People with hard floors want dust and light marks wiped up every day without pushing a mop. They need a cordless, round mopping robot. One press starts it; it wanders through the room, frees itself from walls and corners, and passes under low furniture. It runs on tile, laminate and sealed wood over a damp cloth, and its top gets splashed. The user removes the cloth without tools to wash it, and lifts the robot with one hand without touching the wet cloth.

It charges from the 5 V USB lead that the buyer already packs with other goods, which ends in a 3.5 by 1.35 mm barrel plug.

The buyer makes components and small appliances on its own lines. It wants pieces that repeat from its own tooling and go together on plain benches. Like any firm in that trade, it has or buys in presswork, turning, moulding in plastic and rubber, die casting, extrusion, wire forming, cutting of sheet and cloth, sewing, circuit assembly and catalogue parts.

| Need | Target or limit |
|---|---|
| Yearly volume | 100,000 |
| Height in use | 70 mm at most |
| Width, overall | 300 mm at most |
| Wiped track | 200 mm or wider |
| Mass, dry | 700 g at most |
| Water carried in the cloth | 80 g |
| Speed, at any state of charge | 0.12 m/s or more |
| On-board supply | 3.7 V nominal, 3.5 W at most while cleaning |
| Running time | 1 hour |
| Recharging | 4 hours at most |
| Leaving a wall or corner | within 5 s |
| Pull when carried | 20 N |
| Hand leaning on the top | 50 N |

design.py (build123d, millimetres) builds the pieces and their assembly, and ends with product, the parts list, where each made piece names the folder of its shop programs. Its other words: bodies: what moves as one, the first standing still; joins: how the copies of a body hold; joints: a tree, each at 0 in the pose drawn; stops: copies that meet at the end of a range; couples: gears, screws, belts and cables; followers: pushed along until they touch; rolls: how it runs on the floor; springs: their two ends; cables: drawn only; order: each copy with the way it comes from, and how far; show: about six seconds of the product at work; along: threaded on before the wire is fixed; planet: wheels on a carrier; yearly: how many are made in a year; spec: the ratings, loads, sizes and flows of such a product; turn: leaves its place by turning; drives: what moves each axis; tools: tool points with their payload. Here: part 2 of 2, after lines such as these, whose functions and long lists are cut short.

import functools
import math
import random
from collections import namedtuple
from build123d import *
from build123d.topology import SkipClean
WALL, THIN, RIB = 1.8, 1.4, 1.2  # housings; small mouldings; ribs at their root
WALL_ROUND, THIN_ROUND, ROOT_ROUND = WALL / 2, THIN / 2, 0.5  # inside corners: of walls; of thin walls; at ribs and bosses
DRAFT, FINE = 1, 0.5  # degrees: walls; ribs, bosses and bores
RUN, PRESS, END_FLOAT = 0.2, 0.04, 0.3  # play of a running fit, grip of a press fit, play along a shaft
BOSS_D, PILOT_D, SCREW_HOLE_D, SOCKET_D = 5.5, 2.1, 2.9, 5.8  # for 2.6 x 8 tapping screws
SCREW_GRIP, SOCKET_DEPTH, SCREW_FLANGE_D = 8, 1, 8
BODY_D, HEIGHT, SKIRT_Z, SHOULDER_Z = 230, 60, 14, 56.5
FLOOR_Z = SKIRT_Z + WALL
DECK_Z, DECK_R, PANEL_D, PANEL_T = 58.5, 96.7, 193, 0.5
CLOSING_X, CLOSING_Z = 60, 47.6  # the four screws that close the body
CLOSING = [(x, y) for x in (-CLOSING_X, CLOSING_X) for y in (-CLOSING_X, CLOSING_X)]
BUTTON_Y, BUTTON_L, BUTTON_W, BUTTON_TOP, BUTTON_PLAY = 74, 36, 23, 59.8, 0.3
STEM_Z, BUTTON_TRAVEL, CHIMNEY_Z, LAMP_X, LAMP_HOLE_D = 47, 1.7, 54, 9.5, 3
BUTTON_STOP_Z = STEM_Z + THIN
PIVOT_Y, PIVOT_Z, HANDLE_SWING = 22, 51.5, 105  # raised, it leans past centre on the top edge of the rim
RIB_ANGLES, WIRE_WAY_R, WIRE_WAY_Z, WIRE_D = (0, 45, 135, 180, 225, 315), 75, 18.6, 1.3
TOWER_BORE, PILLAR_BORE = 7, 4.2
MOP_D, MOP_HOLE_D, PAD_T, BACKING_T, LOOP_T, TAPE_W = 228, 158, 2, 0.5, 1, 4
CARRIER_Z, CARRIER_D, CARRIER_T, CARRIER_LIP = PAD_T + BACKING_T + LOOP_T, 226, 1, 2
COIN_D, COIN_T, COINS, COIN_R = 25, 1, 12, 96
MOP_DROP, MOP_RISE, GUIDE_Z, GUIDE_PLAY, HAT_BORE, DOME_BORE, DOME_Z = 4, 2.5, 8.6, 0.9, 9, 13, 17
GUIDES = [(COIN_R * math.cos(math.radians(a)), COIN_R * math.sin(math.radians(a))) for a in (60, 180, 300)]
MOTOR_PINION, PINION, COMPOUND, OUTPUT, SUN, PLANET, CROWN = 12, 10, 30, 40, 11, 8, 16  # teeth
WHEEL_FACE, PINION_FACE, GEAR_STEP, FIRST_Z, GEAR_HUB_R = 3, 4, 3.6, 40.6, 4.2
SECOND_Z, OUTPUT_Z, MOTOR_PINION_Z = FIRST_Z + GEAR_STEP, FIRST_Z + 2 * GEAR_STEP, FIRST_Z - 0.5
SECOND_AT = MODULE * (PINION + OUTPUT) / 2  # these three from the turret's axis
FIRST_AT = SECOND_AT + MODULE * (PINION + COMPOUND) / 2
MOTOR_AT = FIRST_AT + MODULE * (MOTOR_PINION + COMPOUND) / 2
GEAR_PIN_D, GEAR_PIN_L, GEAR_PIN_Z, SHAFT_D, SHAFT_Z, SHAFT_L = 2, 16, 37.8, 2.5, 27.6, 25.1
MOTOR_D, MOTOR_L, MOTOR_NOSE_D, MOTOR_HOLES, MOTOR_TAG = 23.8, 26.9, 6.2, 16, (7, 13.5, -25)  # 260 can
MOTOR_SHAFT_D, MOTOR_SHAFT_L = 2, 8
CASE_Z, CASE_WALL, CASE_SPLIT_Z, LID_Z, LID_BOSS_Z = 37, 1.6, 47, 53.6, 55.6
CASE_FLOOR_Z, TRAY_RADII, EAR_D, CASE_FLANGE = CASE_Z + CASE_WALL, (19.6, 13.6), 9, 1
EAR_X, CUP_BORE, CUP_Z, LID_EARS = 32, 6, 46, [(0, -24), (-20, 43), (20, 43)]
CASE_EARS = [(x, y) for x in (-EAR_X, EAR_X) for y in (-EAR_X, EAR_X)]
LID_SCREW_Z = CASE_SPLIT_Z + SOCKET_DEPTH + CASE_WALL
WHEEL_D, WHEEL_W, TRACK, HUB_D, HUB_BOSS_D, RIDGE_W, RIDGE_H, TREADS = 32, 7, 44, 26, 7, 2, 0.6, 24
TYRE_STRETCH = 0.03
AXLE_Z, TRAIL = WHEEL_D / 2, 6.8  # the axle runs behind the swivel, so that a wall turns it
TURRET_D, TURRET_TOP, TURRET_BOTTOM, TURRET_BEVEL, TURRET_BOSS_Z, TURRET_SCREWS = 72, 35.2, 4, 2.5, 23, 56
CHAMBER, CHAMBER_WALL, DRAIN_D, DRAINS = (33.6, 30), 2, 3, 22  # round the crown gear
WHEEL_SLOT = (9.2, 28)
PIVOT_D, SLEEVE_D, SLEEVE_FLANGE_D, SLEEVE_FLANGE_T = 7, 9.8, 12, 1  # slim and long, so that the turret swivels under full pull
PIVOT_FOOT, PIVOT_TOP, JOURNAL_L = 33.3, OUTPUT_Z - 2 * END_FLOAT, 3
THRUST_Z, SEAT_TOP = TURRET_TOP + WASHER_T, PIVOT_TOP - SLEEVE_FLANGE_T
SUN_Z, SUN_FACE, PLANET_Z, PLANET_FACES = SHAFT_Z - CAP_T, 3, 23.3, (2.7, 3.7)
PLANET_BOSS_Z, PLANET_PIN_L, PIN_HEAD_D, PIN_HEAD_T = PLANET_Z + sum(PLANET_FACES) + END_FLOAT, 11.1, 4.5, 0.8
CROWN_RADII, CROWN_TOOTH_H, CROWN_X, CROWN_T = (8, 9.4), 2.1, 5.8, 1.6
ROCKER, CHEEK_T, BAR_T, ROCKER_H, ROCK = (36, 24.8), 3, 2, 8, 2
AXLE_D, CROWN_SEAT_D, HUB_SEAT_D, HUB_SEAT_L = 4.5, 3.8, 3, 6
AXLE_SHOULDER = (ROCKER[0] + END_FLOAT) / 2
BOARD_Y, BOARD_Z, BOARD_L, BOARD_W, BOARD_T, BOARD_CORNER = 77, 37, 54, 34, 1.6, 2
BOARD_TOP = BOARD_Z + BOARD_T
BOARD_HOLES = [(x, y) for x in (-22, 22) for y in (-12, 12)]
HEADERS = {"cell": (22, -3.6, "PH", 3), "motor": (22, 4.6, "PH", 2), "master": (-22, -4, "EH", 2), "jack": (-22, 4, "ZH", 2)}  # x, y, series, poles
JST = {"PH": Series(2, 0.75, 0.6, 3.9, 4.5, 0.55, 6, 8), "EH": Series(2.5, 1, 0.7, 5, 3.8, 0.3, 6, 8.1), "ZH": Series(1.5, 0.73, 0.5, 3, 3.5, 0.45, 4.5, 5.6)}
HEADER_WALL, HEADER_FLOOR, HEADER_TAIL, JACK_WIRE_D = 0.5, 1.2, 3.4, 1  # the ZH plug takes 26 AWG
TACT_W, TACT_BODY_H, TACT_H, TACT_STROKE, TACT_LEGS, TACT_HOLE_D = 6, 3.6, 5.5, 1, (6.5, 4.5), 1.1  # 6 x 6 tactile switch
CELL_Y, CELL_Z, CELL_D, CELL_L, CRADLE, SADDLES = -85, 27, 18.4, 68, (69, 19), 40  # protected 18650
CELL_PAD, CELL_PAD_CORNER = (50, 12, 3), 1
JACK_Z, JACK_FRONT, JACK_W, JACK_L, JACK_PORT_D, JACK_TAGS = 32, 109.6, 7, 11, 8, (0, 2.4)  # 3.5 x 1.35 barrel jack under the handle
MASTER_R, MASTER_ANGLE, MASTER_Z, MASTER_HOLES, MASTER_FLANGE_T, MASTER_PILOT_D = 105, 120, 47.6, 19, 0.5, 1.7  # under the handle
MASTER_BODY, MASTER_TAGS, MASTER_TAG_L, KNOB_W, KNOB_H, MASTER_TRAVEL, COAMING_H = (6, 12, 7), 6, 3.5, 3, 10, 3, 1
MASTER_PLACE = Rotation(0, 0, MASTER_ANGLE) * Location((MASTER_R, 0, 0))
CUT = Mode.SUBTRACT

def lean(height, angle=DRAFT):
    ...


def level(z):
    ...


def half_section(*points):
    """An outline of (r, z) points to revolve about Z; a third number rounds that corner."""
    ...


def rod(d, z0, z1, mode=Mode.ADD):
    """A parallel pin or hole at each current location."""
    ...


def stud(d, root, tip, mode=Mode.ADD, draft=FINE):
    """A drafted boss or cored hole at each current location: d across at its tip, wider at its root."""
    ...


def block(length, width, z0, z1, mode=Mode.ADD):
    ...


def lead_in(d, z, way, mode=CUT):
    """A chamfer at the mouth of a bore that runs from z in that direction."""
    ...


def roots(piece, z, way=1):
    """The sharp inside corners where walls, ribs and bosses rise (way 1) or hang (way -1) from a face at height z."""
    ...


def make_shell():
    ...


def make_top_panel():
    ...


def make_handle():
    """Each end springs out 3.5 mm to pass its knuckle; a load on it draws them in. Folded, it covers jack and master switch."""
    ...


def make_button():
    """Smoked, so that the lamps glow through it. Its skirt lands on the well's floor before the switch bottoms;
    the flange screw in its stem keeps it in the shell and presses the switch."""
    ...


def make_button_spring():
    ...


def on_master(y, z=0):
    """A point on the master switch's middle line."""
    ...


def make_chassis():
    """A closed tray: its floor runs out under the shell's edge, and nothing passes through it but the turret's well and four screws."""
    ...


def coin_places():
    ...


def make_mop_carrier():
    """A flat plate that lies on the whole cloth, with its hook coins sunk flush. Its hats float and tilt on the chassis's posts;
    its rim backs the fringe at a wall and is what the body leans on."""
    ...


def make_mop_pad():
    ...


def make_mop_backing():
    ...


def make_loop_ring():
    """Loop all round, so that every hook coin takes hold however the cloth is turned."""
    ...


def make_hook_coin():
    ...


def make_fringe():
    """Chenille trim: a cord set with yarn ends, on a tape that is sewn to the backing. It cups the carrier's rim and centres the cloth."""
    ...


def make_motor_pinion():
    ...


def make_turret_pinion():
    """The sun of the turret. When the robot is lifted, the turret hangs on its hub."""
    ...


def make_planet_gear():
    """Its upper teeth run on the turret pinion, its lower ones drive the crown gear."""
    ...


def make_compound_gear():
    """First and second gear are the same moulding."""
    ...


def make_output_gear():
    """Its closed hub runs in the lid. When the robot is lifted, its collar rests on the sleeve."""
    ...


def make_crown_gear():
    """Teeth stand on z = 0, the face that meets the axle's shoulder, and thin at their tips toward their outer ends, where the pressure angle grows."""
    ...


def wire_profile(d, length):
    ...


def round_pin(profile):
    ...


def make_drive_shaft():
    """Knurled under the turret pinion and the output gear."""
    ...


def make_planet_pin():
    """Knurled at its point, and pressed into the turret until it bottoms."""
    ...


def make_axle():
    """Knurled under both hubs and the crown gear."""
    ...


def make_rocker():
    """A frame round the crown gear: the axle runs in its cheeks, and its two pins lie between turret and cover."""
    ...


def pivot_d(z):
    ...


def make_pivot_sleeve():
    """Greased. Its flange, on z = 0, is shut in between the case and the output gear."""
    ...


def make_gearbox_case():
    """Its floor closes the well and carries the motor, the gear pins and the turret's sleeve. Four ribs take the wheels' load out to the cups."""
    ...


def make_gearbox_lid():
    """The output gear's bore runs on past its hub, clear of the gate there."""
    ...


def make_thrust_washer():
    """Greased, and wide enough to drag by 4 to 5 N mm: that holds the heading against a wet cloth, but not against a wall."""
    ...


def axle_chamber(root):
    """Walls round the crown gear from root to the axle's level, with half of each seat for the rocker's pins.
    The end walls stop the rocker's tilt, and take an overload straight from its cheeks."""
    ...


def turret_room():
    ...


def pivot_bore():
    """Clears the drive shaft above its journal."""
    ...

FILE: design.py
def make_turret():
    r, roof, tip = TURRET_D / 2, TURRET_TOP - THIN, pivot_d(PIVOT_TOP) / 2
    with BuildPart() as turret:
        revolve(half_section((0, AXLE_Z), (r, AXLE_Z), (r - lean(TURRET_TOP - AXLE_Z), TURRET_TOP, 2), (PIVOT_D / 2, TURRET_TOP),
                             (pivot_d(PIVOT_TOP - 0.3) / 2, PIVOT_TOP - 0.3), (tip - 0.3, PIVOT_TOP), (0, PIVOT_TOP)), Axis.Z)
        add(turret_room(), mode=CUT)
        add(axle_chamber(roof))
        with GridLocations(0, TURRET_SCREWS, 1, 2):
            stud(BOSS_D, roof, TURRET_BOSS_Z, draft=DRAFT)
        with Locations((0, TRAIL)):
            stud(BOSS_D, roof, PLANET_BOSS_Z, draft=DRAFT)
        fillet(roots(turret, roof, -1), THIN_ROUND)
        stud(BOSS_D + 0.5, roof, PIVOT_FOOT, draft=DRAFT)
        add(pivot_bore(), mode=CUT)
        rod(SHAFT_D + RUN, PIVOT_FOOT, PIVOT_FOOT + JOURNAL_L, CUT)
        lead_in(SHAFT_D + RUN, PIVOT_FOOT, 1)
        with Locations((0, TRAIL)):
            rod(SHAFT_D - PRESS, PLANET_BOSS_Z, PLANET_Z + PLANET_PIN_L, CUT)
            lead_in(SHAFT_D - PRESS, PLANET_BOSS_Z, 1)
        with GridLocations(0, TURRET_SCREWS, 1, 2):
            stud(PILOT_D, TURRET_BOSS_Z, roof, CUT)
    return turret.part


def cover_hollows():
    with BuildPart() as hollows:
        with GridLocations(0, TURRET_SCREWS, 1, 2):
            stud(TOWER_BORE - 0.6, TURRET_BOTTOM, TURRET_BOSS_Z - CASE_WALL)
        fillet(hollows.edges().group_by(Axis.Z)[-1], ROOT_ROUND)
    return hollows.part


def cover_outline():
    """The outside of the turret's cover, from the axis up to the joint."""
    r, knee = TURRET_D / 2, TURRET_BOTTOM + TURRET_BEVEL
    return [(0, TURRET_BOTTOM), (r - TURRET_BEVEL, TURRET_BOTTOM, 2), (r - lean(AXLE_Z - knee), knee, 2), (r, AXLE_Z)]


def make_turret_cover():
    inside, floor, bevel = TURRET_D / 2 - THIN, TURRET_BOTTOM + THIN, TURRET_BEVEL - 0.8
    with BuildPart() as cover:
        revolve(half_section(*cover_outline(), (0, AXLE_Z)), Axis.Z)
        split(bisect_by=level(floor), keep=Keep.BOTTOM)
        add(axle_chamber(floor))
        with GridLocations(0, TURRET_SCREWS, 1, 2):
            stud(TOWER_BORE - 0.6 + 2 * THIN, floor, TURRET_BOSS_Z + SOCKET_DEPTH)
            stud(SOCKET_D, TURRET_BOSS_Z + SOCKET_DEPTH, TURRET_BOSS_Z, CUT, 20)
            rod(SCREW_HOLE_D, TURRET_BOSS_Z - CASE_WALL, TURRET_BOSS_Z, CUT)
        fillet(roots(cover, floor), ROOT_ROUND)
        revolve(half_section(*cover_outline(), (inside, AXLE_Z), (inside - lean(AXLE_Z - floor), floor + bevel, THIN_ROUND),
                             (inside - bevel, floor, THIN_ROUND), (0, floor)), Axis.Z)
        add(cover_hollows(), mode=CUT)
        with BuildSketch(level(TURRET_BOTTOM)):  # wheel slots, and the chamber's drains
            with Locations((0, TRAIL)):
                with GridLocations(TRACK, 0, 2, 1):
                    RectangleRounded(*WHEEL_SLOT, 2)
                with GridLocations(DRAINS, 0, 2, 1):
                    Circle(DRAIN_D / 2)
        extrude(amount=THIN + bevel, mode=CUT)
    return cover.part


HUB_REACH = TRACK / 2 - AXLE_SHOULDER  # from a wheel's middle to the axle's shoulder


def make_wheel_hub():
    """Its boss, along -z, is pressed against the axle's shoulder."""
    r, w, boss, ridge, web = HUB_D / 2, WHEEL_W / 2, HUB_BOSS_D / 2, RIDGE_W / 2, CASE_WALL / 2
    rim = [(r - CASE_WALL, web), (r - THIN, w), (r - 0.3, w), (r, w - 0.3), (r, ridge), (r + RIDGE_H, ridge - 0.3)]
    with BuildPart() as hub:
        revolve(half_section((0, w), (boss - 0.1, w), (boss, web), *rim, *[(x, -z) for x, z in rim[::-1]], (boss, -web), (boss - 0.1, -HUB_REACH), (0, -HUB_REACH)), Axis.Z)
        rod(HUB_SEAT_D - PRESS, -HUB_REACH, HUB_SEAT_L + RUN - HUB_REACH, CUT)
    return hub.part


def make_tyre():
    """Stretched over the hub's ridge; cross grooves let the water out."""
    r, w, bore, ridge = WHEEL_D / 2, WHEEL_W / 2, HUB_D / 2 * (1 - TYRE_STRETCH), RIDGE_W / 2
    side = [(bore + RIDGE_H, ridge - 0.3), (bore, ridge), (bore, w), (r - 0.5, w), (r, w - 0.5)]
    with BuildPart() as tyre:
        revolve(half_section(*side, *[(x, -z) for x, z in side[::-1]]), Axis.Z)
        with PolarLocations(r, TREADS, 180 / TREADS):
            rod(1.5, -w, w, CUT)
    return tyre.part


def header_pins(series, poles):
    return [((k - (poles - 1) / 2) * JST[series].pitch, 0) for k in range(poles)]


def make_board():
    with BuildPart() as board:
        with BuildSketch():
            RectangleRounded(BOARD_L, BOARD_W, BOARD_CORNER)
            with Locations(BOARD_HOLES):
                Circle(1.35, mode=CUT)
            for x, y, series, poles in HEADERS.values():
                with Locations([(x, y + along) for along, _ in header_pins(series, poles)]):
                    Circle(JST[series].hole_d / 2, mode=CUT)
            with Locations((0, BUTTON_Y - BOARD_Y)), GridLocations(*TACT_LEGS, 2, 2):
                Circle(TACT_HOLE_D / 2, mode=CUT)
        extrude(amount=BOARD_T)
    return board.part


def make_socket(series, poles):
    """JST header; the slot in its wall keys the plug."""
    size = JST[series]
    length = (poles - 1) * size.pitch + size.ends
    with BuildPart() as socket:
        with Locations((0, -size.offset)):
            block(length, size.width, 0, size.height)
            block(length - 2 * HEADER_WALL, size.width - 2 * HEADER_WALL, HEADER_FLOOR, size.height, CUT)
        with Locations((0, size.width / 2 - size.offset - HEADER_WALL)):
            block(1.2, 2 * HEADER_WALL, HEADER_FLOOR, size.height, CUT)
        with Locations(header_pins(series, poles)):
            rod(size.pin_d, -HEADER_TAIL, size.height - 1)
    return socket.part


def make_plug(series, poles):
    size = JST[series]
    length, collar = (poles - 1) * size.pitch + size.ends, size.mated - 1
    with BuildPart() as plug:
        with Locations((0, -size.offset)):
            block(length - 2 * HEADER_WALL, size.width - 2 * HEADER_WALL, HEADER_FLOOR, collar)
            block(length - 0.1, size.width, collar, size.mated)
        with Locations((0, size.width / 2 - size.offset - HEADER_WALL)):
            block(1, 2 * HEADER_WALL, HEADER_FLOOR, collar)
        with Locations(header_pins(series, poles)):
            rod(size.pin_d - 0.02, HEADER_FLOOR, size.height - 0.8, CUT)
    return plug.part


def make_tact_switch():
    with BuildPart() as switch:
        block(TACT_W, TACT_W, 0, TACT_BODY_H)
        rod(3.6, TACT_BODY_H - 1.5 - TACT_STROKE, TACT_BODY_H, CUT)
        with GridLocations(*TACT_LEGS, 2, 2):
            block(0.6, 0.7, -3.4, 1.5)
    return switch.part


def make_tact_plunger():
    with BuildPart() as plunger:
        rod(3.5, TACT_BODY_H - 1.5, TACT_H)
    return plunger.part


def make_motor():
    """The can, with its front face on z = 0."""
    with BuildPart() as motor:
        rod(MOTOR_D, -MOTOR_L, 0)
        fillet(motor.edges().filter_by(GeomType.CIRCLE), 0.8)
        rod(MOTOR_NOSE_D, 0, 1.6)
        rod(8, -MOTOR_L - 1.6, -MOTOR_L)
        rod(MOTOR_SHAFT_D + 0.05, -MOTOR_L - 0.8, 1.6, CUT)
        rod(16, -18.2, -4.8, CUT)
        with GridLocations(MOTOR_HOLES, 0, 2, 1):
            rod(2, -3.5, 0, CUT)
        with Locations((0, MOTOR_TAG[1] - 2)), GridLocations(2 * MOTOR_TAG[0], 0, 2, 1):
            block(2, 6, MOTOR_TAG[2] - 0.4, MOTOR_TAG[2])
    return motor.part


def make_motor_rotor():
    with BuildPart() as rotor:
        rod(MOTOR_SHAFT_D, -MOTOR_L - 0.6, MOTOR_SHAFT_L)
        rod(15.4, -18, -5)
    return rotor.part


def make_capacitor():
    """A ceramic disc; its leads lie along x."""
    with BuildPart() as capacitor:
        Cylinder(2.4, 2, rotation=(90, 0, 0))
        fillet(capacitor.edges().filter_by(GeomType.CIRCLE), 0.7)
        Box(2 * MOTOR_TAG[0], 0.5, 0.5)
    return capacitor.part


def make_cell():
    with BuildPart() as cell:
        Cylinder(CELL_D / 2, CELL_L)
        fillet(cell.edges().filter_by(GeomType.CIRCLE), 0.8)
    return cell.part


def make_cell_pad():
    with BuildPart() as pad:
        with BuildSketch():
            RectangleRounded(*CELL_PAD[:2], CELL_PAD_CORNER)
        extrude(amount=CELL_PAD[2])
    return pad.part


def make_jack():
    """Takes a 3.5 x 1.35 barrel plug; its mouth is on z = 0."""
    with BuildPart() as jack:
        block(JACK_W, JACK_W, -JACK_L, 0)
        rod(3.8, -8.5, 0, CUT)
        rod(1.3, -8.5, -1)
        with Locations([(0, -up) for up in JACK_TAGS]):
            block(2, 0.4, -JACK_L - 3.5, -JACK_L)
    return jack.part


def make_master_switch():
    """Its flange lies on z = 0, and its body hangs below."""
    with BuildPart() as switch:
        with BuildSketch():
            RectangleRounded(MASTER_BODY[0], MASTER_HOLES + 5, 1)
            with GridLocations(0, MASTER_HOLES, 1, 2):
                Circle(1.2, mode=CUT)
        extrude(amount=MASTER_FLANGE_T)
        block(*MASTER_BODY[:2], -MASTER_BODY[2], 0)
        block(KNOB_W + 0.1, KNOB_W + MASTER_TRAVEL, -0.5, MASTER_FLANGE_T, CUT)
        block(4.6, 6 + MASTER_TRAVEL, -3.6, -0.5, CUT)
        with GridLocations(0, MASTER_TAGS, 1, 2):
            block(2, 0.5, -MASTER_BODY[2] - MASTER_TAG_L, -MASTER_BODY[2])
    return switch.part


def make_master_knob():
    with BuildPart() as knob:
        block(KNOB_W, KNOB_W, -0.5, KNOB_H)
        block(4.5, 6, -3.5, -0.5)
    return knob.part


def make_screw(d, length, head_d, head_h, point, flange_d=0):
    """A pan head with a cross recess; the shank points to -z."""
    r, head = d / 2, head_d / 2
    tip = [(d / 10, -length), (r, 0.8 * d - length)] if point else [(r - 0.25, -length), (r, 0.25 - length)]
    with BuildPart() as screw:
        revolve(half_section((0, -length), *tip, (r, 0), (head, 0), (head, head_h, 0.45 * head_h), (0, head_h)), Axis.Z)
        if flange_d:
            rod(flange_d, 0, 0.6)
        with PolarLocations(0, 2, angular_range=180):
            block(0.55 * head_d, 0.2 * d, 0.45 * head_h, head_h, CUT)
    return screw.part


def along(at, way):
    """Puts a piece's z axis along that way."""
    return Plane(at, x_dir=(0, 0, 1) if way[0] else (1, 0, 0), z_dir=way).location


def header_place(name):
    x, y = HEADERS[name][:2]
    return Location((x, BOARD_Y + y, BOARD_TOP), (0, 0, 90))


UP, DOWN, RIGHT, LEFT, BACK, FORE = (0, 0, 1), (0, 0, -1), (1, 0, 0), (-1, 0, 0), (0, 1, 0), (0, -1, 0)
GEARBOX = Rotation(0, 0, 180)  # motor and cell lie toward the front, against the weight of handle and board
WHEELS = [along((side * TRACK / 2, TRAIL, AXLE_Z), (side, 0, 0)) for side in (-1, 1)]

if __name__ == "__main__":
    screw = make_screw(2.6, 8, 4.9, 2.16, True)
    switch_screw, motor_screw = make_screw(2.2, 6.5, 4.2, 1.83, True), make_screw(2, 4, 4, 1.6, False)
    flange_screw = make_screw(2.6, 8, 4.9, 2.16, True, SCREW_FLANGE_D)
    hub, tyre, coin, compound_gear = make_wheel_hub(), make_tyre(), make_hook_coin(), make_compound_gear()
    gear_pin = round_pin(wire_profile(GEAR_PIN_D, GEAR_PIN_L))
    sockets = {name: make_socket(series, poles) for name, (_, _, series, poles) in HEADERS.items()}
    plugs = {name: make_plug(series, poles) for name, (_, _, series, poles) in HEADERS.items()}
    assembly = Compound(children=[
        Location() * make_chassis(),  # Chassis-1
        Location() * make_shell(),  # Shell-1
        Location((0, 0, DECK_Z)) * make_top_panel(),  # Top panel-1
        Location() * make_handle(),  # Handle-1
        Location((0, BUTTON_Y, 0)) * make_button(),  # Button-1
        Location((0, BUTTON_Y, BUTTON_STOP_Z)) * make_button_spring(),  # Button spring-1
        Location() * make_mop_carrier(),  # Mop carrier-1
        *[place * Location((0, 0, CARRIER_Z)) * coin for place in coin_places().locations],  # Hook coin
        Location((0, 0, PAD_T + BACKING_T)) * make_loop_ring(),  # Loop ring-1
        Location((0, 0, PAD_T)) * make_mop_backing(),  # Mop backing-1
        Location() * make_mop_pad(),  # Mop pad-1
        Location() * make_fringe(),  # Fringe-1
        GEARBOX * make_gearbox_case(),  # Gearbox case-1
        GEARBOX * make_gearbox_lid(),  # Gearbox lid-1
        GEARBOX * Location((0, MOTOR_AT, CASE_Z)) * make_motor(),  # Motor-1
        GEARBOX * Location((0, MOTOR_AT, CASE_Z)) * make_motor_rotor(),  # Motor rotor-1
        GEARBOX * Location((0, MOTOR_AT + MOTOR_TAG[1], CASE_Z + MOTOR_TAG[2] - 0.65)) * make_capacitor(),  # Motor capacitor-1
        GEARBOX * Location((0, MOTOR_AT, MOTOR_PINION_Z)) * make_motor_pinion(),  # Motor pinion-1
        *[GEARBOX * Location((0, y, GEAR_PIN_Z)) * gear_pin for y in (FIRST_AT, SECOND_AT)],  # Gear pin
        GEARBOX * Location((0, FIRST_AT, FIRST_Z)) * compound_gear,  # First gear-1
        GEARBOX * Location((0, SECOND_AT, SECOND_Z)) * compound_gear,  # Second gear-1
        GEARBOX * Location((0, 0, OUTPUT_Z)) * make_output_gear(),  # Output gear-1
        Location((0, 0, SHAFT_Z)) * make_drive_shaft(),  # Drive shaft-1
        Location((0, 0, SUN_Z)) * make_turret_pinion(),  # Turret pinion-1
        Location((0, TRAIL, PLANET_Z)) * make_planet_gear(),  # Planet gear-1
        Location((0, TRAIL, PLANET_Z)) * make_planet_pin(),  # Planet pin-1
        Location() * make_turret(),  # Turret-1
        Location() * make_turret_cover(),  # Turret cover-1
        Location((0, 0, TURRET_TOP)) * make_thrust_washer(),  # Thrust washer-1
        Location((0, 0, SEAT_TOP)) * make_pivot_sleeve(),  # Pivot sleeve-1
        Location((0, TRAIL, AXLE_Z)) * make_rocker(),  # Rocker-1
        along((0, TRAIL, AXLE_Z), RIGHT) * make_axle(),  # Axle-1
        along((CROWN_X, TRAIL, AXLE_Z), LEFT) * make_crown_gear(),  # Crown gear-1
        *[place * hub for place in WHEELS],  # Wheel hub
        *[place * tyre for place in WHEELS],  # Tyre
        Location((0, BOARD_Y, BOARD_Z)) * make_board(),  # Board-1
        Location((0, BUTTON_Y, BOARD_TOP)) * make_tact_switch(),  # Start switch-1
        Location((0, BUTTON_Y, BOARD_TOP)) * make_tact_plunger(),  # Start plunger-1
        header_place("cell") * sockets["cell"],  # Cell socket-1
        header_place("cell") * plugs["cell"],  # Cell plug-1
        header_place("motor") * sockets["motor"],  # Socket-1
        header_place("motor") * plugs["motor"],  # Plug-1
        header_place("master") * sockets["master"],  # Master socket-1
        header_place("master") * plugs["master"],  # Master plug-1
        header_place("jack") * sockets["jack"],  # Jack socket-1
        header_place("jack") * plugs["jack"],  # Jack plug-1
        along((0, CELL_Y, CELL_Z), RIGHT) * make_cell(),  # Cell-1
        Location((0, CELL_Y, FLOOR_Z)) * make_cell_pad(),  # Cell pad-1
        along((0, JACK_FRONT, JACK_Z), BACK) * make_jack(),  # Charging jack-1
        MASTER_PLACE * Location((0, 0, MASTER_Z)) * make_master_switch(),  # Master switch-1
        MASTER_PLACE * Location((0, -MASTER_TRAVEL / 2, MASTER_Z)) * make_master_knob(),  # Master knob-1
        *[along((0, side * TURRET_SCREWS / 2, TURRET_BOSS_Z - CASE_WALL), DOWN) * screw for side in (-1, 1)],  # Screw
        *[GEARBOX * Location((x, y, LID_SCREW_Z)) * screw for x, y in LID_EARS],  # Screw
        *[Location((x, y, CASE_FLOOR_Z)) * screw for x, y in CASE_EARS],  # Screw
        *[Location((x, BOARD_Y + y, BOARD_TOP)) * screw for x, y in BOARD_HOLES],  # Screw
        *[along((x, y, CLOSING_Z - WALL), DOWN) * screw for x, y in CLOSING],  # Screw
        *[GEARBOX * Location((side * MOTOR_HOLES / 2, MOTOR_AT, CASE_FLOOR_Z)) * motor_screw for side in (-1, 1)],  # Motor screw
        *[Location(on_master(side * MASTER_HOLES / 2, MASTER_Z + MASTER_FLANGE_T)) * switch_screw for side in (-1, 1)],  # Switch screw
        *[along((x, y, GUIDE_Z), DOWN) * flange_screw for x, y in GUIDES],  # Flange screw
        along((0, BUTTON_Y, STEM_Z), DOWN) * flange_screw,  # Flange screw-4
    ])


def copies(name, first, last):
    return [f"{name}-{k}" for k in range(first, last + 1)]


def put(names, way=None, travel=20):
    step = {"put": [names] if isinstance(names, str) else names}
    return {**step, "from": way, "travel": travel} if way else step


def made(name, material, finish, **more):
    return {name: {"folder": name.lower().replace(" ", "_"), "material": material, "finish": finish, **more}}


def hinge(name, on, moves, at, axis, **more):
    return {"name": name, "type": "hinge", "on": on, "moves": moves, "at": at, "axis": axis, **more}


def slide(name, at, axis, low, high, **more):
    return {"name": name, "type": "slide", "on": "frame", "moves": name, "at": at, "axis": axis, "range": [low, high], **more}


def wire(header, pole, colour, *route, d=WIRE_D):
    """One wire: up out of its plug, over the edge of the board and down beside it, then along its route."""
    x, y, series, poles = HEADERS[header]
    y, top, side, bend = BOARD_Y + y + header_pins(series, poles)[pole][0], BOARD_TOP + JST[series].mated, math.copysign(1, x), 4.8
    start = [((x, y, top), UP), ((x + side * bend, y, top + bend), (side, 0, 0)), ((x + side * 2 * bend, y, top), DOWN), ((x + side * 2 * bend, y, BOARD_TOP + 2), DOWN)]
    return {"d": d, "finish": f"{colour} plastic", "through": [["frame", at, way] for at, way in start + list(route)]}


def rib_slot(angle, lane, sense):
    """A wire's place and direction in the slot of the rib at that angle."""
    r, a = WIRE_WAY_R + lane * (WIRE_D + 0.3), math.radians(angle)
    return (r * math.cos(a), r * math.sin(a), WIRE_WAY_Z), (-sense * math.sin(a), sense * math.cos(a), 0)


def cell_wire(pole, colour):
    lane = pole - 1
    slots = [rib_slot(angle, lane, -1) for angle in (45, 0, 315)]
    return wire("cell", pole, colour, *slots, ((44 + lane * 1.6, CELL_Y + 12, CELL_Z - 2), (-0.1, -1, 0.2)), ((CELL_L / 2, CELL_Y - lane * 1.6, CELL_Z), LEFT))


def motor_wire(pole, colour):
    """Under the board to the left side, round to the front, and down to the motor's tags."""
    x, y, z = MOTOR_TAG[0] * (2 * pole - 1), -MOTOR_AT - MOTOR_TAG[1], CASE_Z + MOTOR_TAG[2]
    slots = [rib_slot(angle, pole - 0.5, 1) for angle in (135, 180, 225)]
    return wire("motor", pole, colour, ((22, BOARD_Y + 3 + 2 * pole, 26), LEFT), ((-22, BOARD_Y - 2 + 2 * pole, 22), (-1, -0.3, 0)), *slots,
                ((-26, y - 1.6 * pole, z + 12 + 2 * pole), RIGHT), ((x - 6, y - 1.6 * pole, z + 12 + 2 * pole), RIGHT), ((x, y, z + 5), DOWN), ((x, y, z), DOWN))


def master_wire(pole, colour):
    x, y, z = on_master((0.5 - pole) * MASTER_TAGS, MASTER_Z - MASTER_BODY[2] - MASTER_TAG_L)
    return wire("master", pole, colour, ((x + 11, y - 8, z - 9), (-1, 0.8, 0)), ((x, y, z), UP))


def jack_wire(pole, colour):
    y, z = JACK_FRONT - JACK_L - 2.5, JACK_Z + JACK_TAGS[pole]
    return wire("jack", pole, colour, ((-31.6, BOARD_Y + 12, z), BACK), ((-24, y, z), RIGHT), ((-1, y, z), RIGHT), d=JACK_WIRE_D)


WHITE, BLACK, NATURAL, BLUE = "#fafafa plastic", "#202022 plastic", "#eeeadc plastic", "#0b8fe0 fabric"
STAINLESS = {"material": "stainless steel 304", "finish": "stainless steel"}
MOTOR = "brushed DC motor 260 can with knurled 2 mm shaft, 3.7 V 3 W, 6000 rpm at 0.8 mN m, stall 4 mN m"
TACT = "sealed long-travel tactile switch 6 x 6 x 5.5, 1.6 N, closes at 0.5 mm and bottoms at 1 mm"
MASTER, FASTENER = "slide switch SPST 3 A with mounting flange", "hook-and-loop fastener: 25 mm hook coins on a ring of knitted loop"
TURRET_SCREW_SET, LID_SCREW_SET, CASE_SCREW_SET = copies("Screw", 1, 2), copies("Screw", 3, 5), copies("Screw", 6, 9)
BOARD_SCREW_SET, CLOSING_SCREW_SET, HOOKS = copies("Screw", 10, 13), copies("Screw", 14, 17), copies("Hook coin", 1, COINS)
SOCKETS, PLUGS = ["Cell socket-1", "Socket-1", "Master socket-1", "Jack socket-1"], ["Cell plug-1", "Plug-1", "Master plug-1", "Jack plug-1"]
RATIO = COMPOUND**2 * OUTPUT / (MOTOR_PINION * PINION**2)  # to the drive shaft; the crown gear doubles it: 100 rpm, 0.17 m/s
MOTOR_RPM, MOTOR_RATED, MOTOR_LIMITED, EFFICIENCY = 6000, 0.0008, 0.00187, 0.73  # N m; the controller holds the motor to 0.7 A

product = {
    "name": "Round mopping robot",
    "yearly": 100000,
    "pieces": {
        **made("Chassis", "ABS", BLACK),
        **made("Shell", "ABS", WHITE),
        **made("Top panel", "PET", "#d6d6d4 plastic"),
        **made("Handle", "ABS", WHITE),
        **made("Button", "PC", "#48494c plastic"),
        **made("Button spring", **STAINLESS),
        **made("Mop carrier", "ABS", BLACK),
        **made("Mop backing", "fabric", "black fabric"),
        **made("Mop pad", "fabric", BLUE),
        **made("Gearbox case", "ABS", "#8c8f94 plastic"),
        **made("Gearbox lid", "ABS", "#8c8f94 plastic"),
        **made("Motor pinion", "acetal (POM)", NATURAL),
        **made("First gear", "acetal (POM)", NATURAL, folder="compound_gear"),
        **made("Second gear", "acetal (POM)", NATURAL, folder="compound_gear"),
        **made("Output gear", "acetal (POM)", NATURAL),
        **made("Drive shaft", **STAINLESS),
        **made("Turret pinion", "acetal (POM)", NATURAL),
        **made("Planet gear", "acetal (POM)", NATURAL),
        **made("Planet pin", **STAINLESS),
        **made("Turret", "ABS", BLACK),
        **made("Turret cover", "ABS", BLACK),
        **made("Thrust washer", "acetal (POM)", NATURAL),
        **made("Pivot sleeve", "acetal (POM)", NATURAL),
        **made("Rocker", "acetal (POM)", NATURAL),
        **made("Axle", **STAINLESS),
        **made("Crown gear", "acetal (POM)", NATURAL),
        **made("Wheel hub", "acetal (POM)", NATURAL),
        **made("Tyre", "TPE", "#77797c rubber"),
        **made("Board", "FR4", "green"),
        **made("Cell pad", "foam", "black foam"),
        "Fringe": {"bought": "microfibre chenille fringe trim, 20 mm pile", "material": "fabric", "finish": BLUE, "grams": 18},
        "Hook coin": {"bought": FASTENER, "material": "fabric", "finish": "black fabric", "grams": 0.15},
        "Loop ring": {"bought": FASTENER, "material": "fabric", "finish": "black fabric", "grams": 4},
        "Motor": {"bought": MOTOR, "material": "steel", "finish": "zinc steel", "grams": 20,
                  "threads": [{"male": False, "d": 2, "pitch": 0.4, "from": [x, 0, 0], "to": [x, 0, -3.5]} for x in (-MOTOR_HOLES / 2, MOTOR_HOLES / 2)]},
        "Motor rotor": {"bought": MOTOR, "material": "steel", "finish": "steel", "grams": 8},
        "Motor capacitor": {"bought": "ceramic disc capacitor 100 nF 50 V", "finish": "#c8782d plastic", "grams": 0.2},
        "Gear pin": {"bought": f"ISO2338 {GEAR_PIN_D}x{GEAR_PIN_L}"},
        "Start switch": {"bought": TACT, "finish": "black plastic", "grams": 0.2},
        "Start plunger": {"bought": TACT, "finish": "black plastic", "grams": 0.05},
        "Cell socket": {"bought": "JST B3B-PH-K header, 2 A", "material": "PA6", "finish": NATURAL, "grams": 0.2},
        "Cell plug": {"bought": "JST PHR-3 plug, 2 A", "material": "PA6", "finish": NATURAL, "grams": 0.2},
        "Socket": {"bought": "JST B2B-PH-K header, 2 A", "material": "PA6", "finish": NATURAL, "grams": 0.15},
        "Plug": {"bought": "JST PHR-2 plug, 2 A", "material": "PA6", "finish": NATURAL, "grams": 0.15},
        "Master socket": {"bought": "JST B2B-EH-A header, 3 A", "material": "PA6", "finish": NATURAL, "grams": 0.2},
        "Master plug": {"bought": "JST EHR-2 plug, 3 A", "material": "PA6", "finish": NATURAL, "grams": 0.15},
        "Jack socket": {"bought": "JST B2B-ZR-3.4 header, 1 A", "material": "PA6", "finish": NATURAL, "grams": 0.1},
        "Jack plug": {"bought": "JST ZHR-2 plug, 1 A", "material": "PA6", "finish": NATURAL, "grams": 0.1},
        "Cell": {"bought": "lithium-ion cell 18650, 3.7 V 1200 mAh, with protection board, thermistor and lead", "finish": "#2f62c4 plastic", "grams": 35},
        "Charging jack": {"bought": "DC jack 3.5 x 1.35, 5 V 1 A", "finish": "black plastic", "grams": 0.8},
        "Master switch": {"bought": MASTER, "finish": "zinc steel", "grams": 1.6},

        "Master knob": {"bought": MASTER, "finish": "black plastic", "grams": 0.2},
        "Screw": {"bought": "TAPPING 2.6x8", **STAINLESS},
        "Motor screw": {"bought": "ISO7045 M2x4"},  # with a thread-locking patch
        "Switch screw": {"bought": "TAPPING 2.2x6.5"},
        "Flange screw": {"bought": "stainless washer-head tapping screw 2.6 x 8, flange 8", **STAINLESS, "grams": 0.6,
                         "threads": [{"male": True, "d": 2.6, "pitch": -1.17, "from": [0, 0, 0], "to": [0, 0, -8]}]},
    },
    "bodies": {
        "frame": ["Chassis-1"],
        "turret": ["Turret-1", "Turret cover-1", "Thrust washer-1", "Planet pin-1", *TURRET_SCREW_SET],
        "planet": ["Planet gear-1"],
        "rocker": ["Rocker-1"],
        "axle": ["Axle-1", "Crown gear-1", "Wheel hub-1", "Wheel hub-2", "Tyre-1", "Tyre-2"],
        "drive shaft": ["Drive shaft-1", "Turret pinion-1", "Output gear-1"],
        "second gear": ["Second gear-1"],
        "first gear": ["First gear-1"],
        "rotor": ["Motor rotor-1", "Motor pinion-1"],
        "mop": ["Mop carrier-1", "Mop backing-1", "Mop pad-1", "Fringe-1", "Loop ring-1", *HOOKS],
        "handle": ["Handle-1"],
        "button": ["Button-1", "Flange screw-4"],
        "plunger": ["Start plunger-1"],
        "master switch": ["Master knob-1"],
    },
    "joins": [
        ["Top panel-1", "Shell-1", "glue"],
        ["Cell pad-1", "Chassis-1", "glue"],
        *[[hook, "Mop carrier-1", "glue"] for hook in HOOKS],
        *[[part, "Mop backing-1", "sew"] for part in ("Mop pad-1", "Fringe-1", "Loop ring-1")],
        ["Motor capacitor-1", "Motor-1", "solder"],
        # Gears, hubs and the planet's pin sit on knurls, each against a shoulder or the end of a blind bore; shafts are drawn plain
        ["Motor pinion-1", "Motor rotor-1", "press"],
        ["Output gear-1", "Drive shaft-1", "press"],
        ["Turret pinion-1", "Drive shaft-1", "press"],
        ["Planet pin-1", "Turret-1", "press"],
        *[[part, "Axle-1", "press"] for part in ("Crown gear-1", "Wheel hub-1", "Wheel hub-2")],
        ["Pivot sleeve-1", "Gearbox case-1", "press"],
        *[[f"Tyre-{k}", f"Wheel hub-{k}", "press"] for k in (1, 2)],  # stretched over the hub's ridge
        *[[part, "Board-1", "solder"] for part in ("Start switch-1", *SOCKETS)],
        # The plugs are held by their friction locks and pull out by hand
        *[[plug, socket, "press"] for plug, socket in zip(PLUGS, SOCKETS)],
    ],
    "joints": [
        # Shaft, turret and axle form a differential. While the tyres grip, the turret stands and the shaft turns in it and drives
        # the wheels; when the robot is blocked, one tyre slips and the shaft takes the turret round.
        # The turret's bearing is the sleeve in the gearbox case; its swivel is counted from the shaft
        hinge("drive shaft", "frame", "drive shaft", (0, 0, OUTPUT_Z), UP),
        hinge("swivel", "drive shaft", "turret", (0, 0, CASE_FLOOR_Z), UP),
        hinge("planet", "turret", "planet", (0, TRAIL, PLANET_Z + PLANET_FACES[0]), UP),
        hinge("rocker", "turret", "rocker", (0, TRAIL, AXLE_Z), BACK, range=[-ROCK, ROCK], holds_by="load"),
        hinge("wheels", "rocker", "axle", (0, TRAIL, AXLE_Z), RIGHT),
        hinge("second gear", "frame", "second gear", (0, -SECOND_AT, SECOND_Z + WHEEL_FACE), UP),
        hinge("first gear", "frame", "first gear", (0, -FIRST_AT, FIRST_Z + WHEEL_FACE), UP),
        hinge("rotor", "frame", "rotor", (0, -MOTOR_AT, CASE_Z), UP),
        hinge("handle", "frame", "handle", (0, PIVOT_Y, PIVOT_Z), RIGHT, range=[0, HANDLE_SWING], holds_by="hand"),
        slide("mop", (0, 0, GUIDE_Z + MOP_DROP), UP, -MOP_DROP, MOP_RISE, holds_by="load", lifted=True),
        slide("button", (0, BUTTON_Y, DECK_Z), DOWN, 0, BUTTON_TRAVEL),
        slide("plunger", (0, BUTTON_Y, BOARD_TOP + TACT_BODY_H), DOWN, 0, TACT_STROKE),
        slide("master switch", on_master(0, MASTER_Z), tuple(MASTER_PLACE.y_axis.direction), 0, MASTER_TRAVEL,
              holds_by=["Master switch-1", "Master knob-1"], after={"handle": HANDLE_SWING}),
    ],
    "stops": [
        *[{"joint": "handle", "at": at, "between": ["Handle-1", "Shell-1"]} for at in (0, HANDLE_SWING)],
        *[{"joint": "rocker", "at": at, "between": ["Rocker-1", "Turret-1"]} for at in (-ROCK, ROCK)],
        {"joint": "mop", "at": -MOP_DROP, "between": ["Mop carrier-1", "Flange screw-1"]},
        {"joint": "mop", "at": MOP_RISE, "between": ["Mop carrier-1", "Chassis-1"]},
        {"joint": "button", "at": 0, "between": ["Flange screw-4", "Shell-1"]},
        {"joint": "button", "at": BUTTON_TRAVEL, "between": ["Button-1", "Shell-1"]},
        {"joint": "plunger", "at": TACT_STROKE, "between": ["Start plunger-1", "Start switch-1"]},
    ],
    "couples": [
        {"follows": "planet", "drive": "swivel", "ratio": 1, "between": ["Planet gear-1", "Turret pinion-1"]},
        {"follows": "wheels", "drive": "planet", "ratio": -PLANET / CROWN, "between": ["Crown gear-1", "Planet gear-1"]},
        {"follows": "second gear", "drive": "drive shaft", "ratio": -OUTPUT / PINION, "between": ["Second gear-1", "Output gear-1"]},
        {"follows": "first gear", "drive": "second gear", "ratio": -COMPOUND / PINION, "between": ["First gear-1", "Second gear-1"]},
        {"follows": "rotor", "drive": "first gear", "ratio": -COMPOUND / MOTOR_PINION, "between": ["Motor pinion-1", "First gear-1"]},
    ],
    "followers": [{"joint": "plunger", "between": ["Start plunger-1", "Flange screw-4"], "toward": -1}],
    "springs": [{"copy": "Button spring-1", "from": ["frame", (0, BUTTON_Y, BUTTON_STOP_Z)], "to": ["button", (0, BUTTON_Y, BUTTON_TOP - THIN)]}],
    "drives": [{"joint": "drive shaft", "by": ["Motor-1", "Motor rotor-1"], "rated": MOTOR_RATED * RATIO * EFFICIENCY, "peak": MOTOR_LIMITED * RATIO * EFFICIENCY,
                "speed": MOTOR_RPM * 6 / RATIO, "brake": False}],
    "tools": [{"on": "Mop pad-1", "at": [0, -COIN_R, 0], "payload_kg": 0.08}],  # the water in the cloth
    "rolls": {"along": FORE, "wheels": [["wheels", "Tyre-1"]], "driven_by": "wheels"},
    # 5 V, 0.5 A from a USB lead: jack, jack lead, J4, resettable fuse F1 and clamp D4, charger U1.
    # 3.7 V, 0.95 A at most: protected cell, cell lead with its thermistor wire, BT1, fuse F2; charged at 0.45 A.
    # 3.7 V switched: J3, master lead and master switch; feeds controller U2, the running lamp and the motor. The switch cuts the drive.
    # Motor, 0.4 A running and held to 0.7 A by U2, which cuts it off after 10 s at that limit: low-side MOSFET Q1 with flyback diode and shunt, J2, motor lead. The start switch SW1 is on the board.
    # Plugs: JST ZH on the jack lead (1 A), EH on the master lead (3 A), two-pole PH on the motor lead and three-pole PH on the cell's (2 A).
    # There is no brake, encoder, obstacle sensor or fan, and no wire crosses the swivel.
    "cables": [
        cell_wire(0, "red"), cell_wire(1, "black"), cell_wire(2, "yellow"),
        motor_wire(0, "red"), motor_wire(1, "black"),
        master_wire(0, "red"), master_wire(1, "orange"),
        jack_wire(0, "red"), jack_wire(1, "black"),
    ],
    "order": [
        *[{"group": f"wheel {k}", "steps": [put(f"Wheel hub-{k}"), put(f"Tyre-{k}", way, 10)]} for k, way in ((1, LEFT), (2, RIGHT))],
        # The axle is pressed through the crown gear, which the right cheek backs, until its shoulder lands.
        {"group": "axle", "steps": [put("Rocker-1"), put("Crown gear-1", UP), put("Axle-1", LEFT, 50), put("@wheel 1", LEFT, 12), put("@wheel 2", RIGHT, 12)]},
        {"group": "shaft", "steps": [put("Drive shaft-1"), put("Turret pinion-1", DOWN, 8)]},
        {"group": "turret", "steps": [put("Turret-1"), put("@shaft", DOWN, 40), put("Thrust washer-1", UP)]},
        {"group": "motor", "steps": [put(["Motor-1", "Motor rotor-1"]), put("Motor capacitor-1", DOWN, 8)]},
        # The output gear is pressed on while the turret is still open, with an anvil under the turret pinion.
        {"group": "drive", "steps": [put("Gearbox case-1"), put("Pivot sleeve-1", UP, 14), put("@motor", DOWN, 14), put(copies("Motor screw", 1, 2), UP, 14),
                                     put("Motor pinion-1", UP, 10), put("@turret", DOWN, 22), put(copies("Gear pin", 1, 2), UP), put("First gear-1", UP),
                                     put("Second gear-1", UP), put("Output gear-1", UP), put("Gearbox lid-1", UP, 10), put(LID_SCREW_SET, UP, 14),
                                     put("Planet gear-1", DOWN), put("Planet pin-1", DOWN), put("@axle", DOWN), put("Turret cover-1", DOWN, 26),
                                     put(TURRET_SCREW_SET, DOWN, 28)]},
        {"group": "board", "steps": [put("Board-1"), put(["Start switch-1", "Start plunger-1"], UP, 8), put(SOCKETS, UP, 8)]},
        # The handle is pushed on from behind, a little raised: its trunnions ride up the shell's round side with 5 N and spring into their sockets.
        {"group": "top", "steps": [put("Shell-1"), put("Button spring-1", UP, 15), put("Button-1", UP), put("Flange screw-4", DOWN, 40),
                                   {**put("Handle-1", BACK, 100), "turn": {"at": (0, PIVOT_Y, PIVOT_Z), "axis": RIGHT, "angle": 15}}]},
        {"group": "cloth", "steps": [put("Mop backing-1"), put("Mop pad-1", DOWN, 10), put("Fringe-1", UP, 10), put(["Loop ring-1", *HOOKS], UP, 25)]},
        put("Chassis-1"),
        put(["Master switch-1", "Master knob-1"], UP), put(copies("Switch screw", 1, 2), UP, 16), put("Charging jack-1", UP, 10),
        put("@drive", UP, 50), put(CASE_SCREW_SET, UP),
        put("@board", UP, 15), put(BOARD_SCREW_SET, UP), put(PLUGS[1:], UP, 10),
        put("Cell pad-1", UP), put("Cell-1", UP), put("Cell plug-1", UP, 10),
        put("@top", UP, 50), put(CLOSING_SCREW_SET, DOWN, 50), put("Top panel-1", UP, 10),
        put("Mop carrier-1", DOWN), put(copies("Flange screw", 1, 3), DOWN, 16), put("@cloth", DOWN, 25),
    ],
    "show": [
        {"move": {"button": BUTTON_TRAVEL}, "seconds": 0.3},
        {"light": True, "seconds": 0.1},
        {"move": {"button": 0}, "seconds": 0.3},
        {"move": {"drive shaft": 1800, "swivel": -1800}, "seconds": 1.5, "steady": True},
        {"move": {"drive shaft": 2160}, "seconds": 1},
        {"move": {"drive shaft": 3600, "swivel": -3240}, "seconds": 1.2, "steady": True},
        {"move": {"handle": HANDLE_SWING}, "seconds": 0.9},
        {"move": {"handle": 0}, "seconds": 0.7},
    ],
    "spec": {"size": [None, None, HEIGHT], "grams": 500, "volts": 3.7, "watts": 3.5, "run_hours": 1},
}
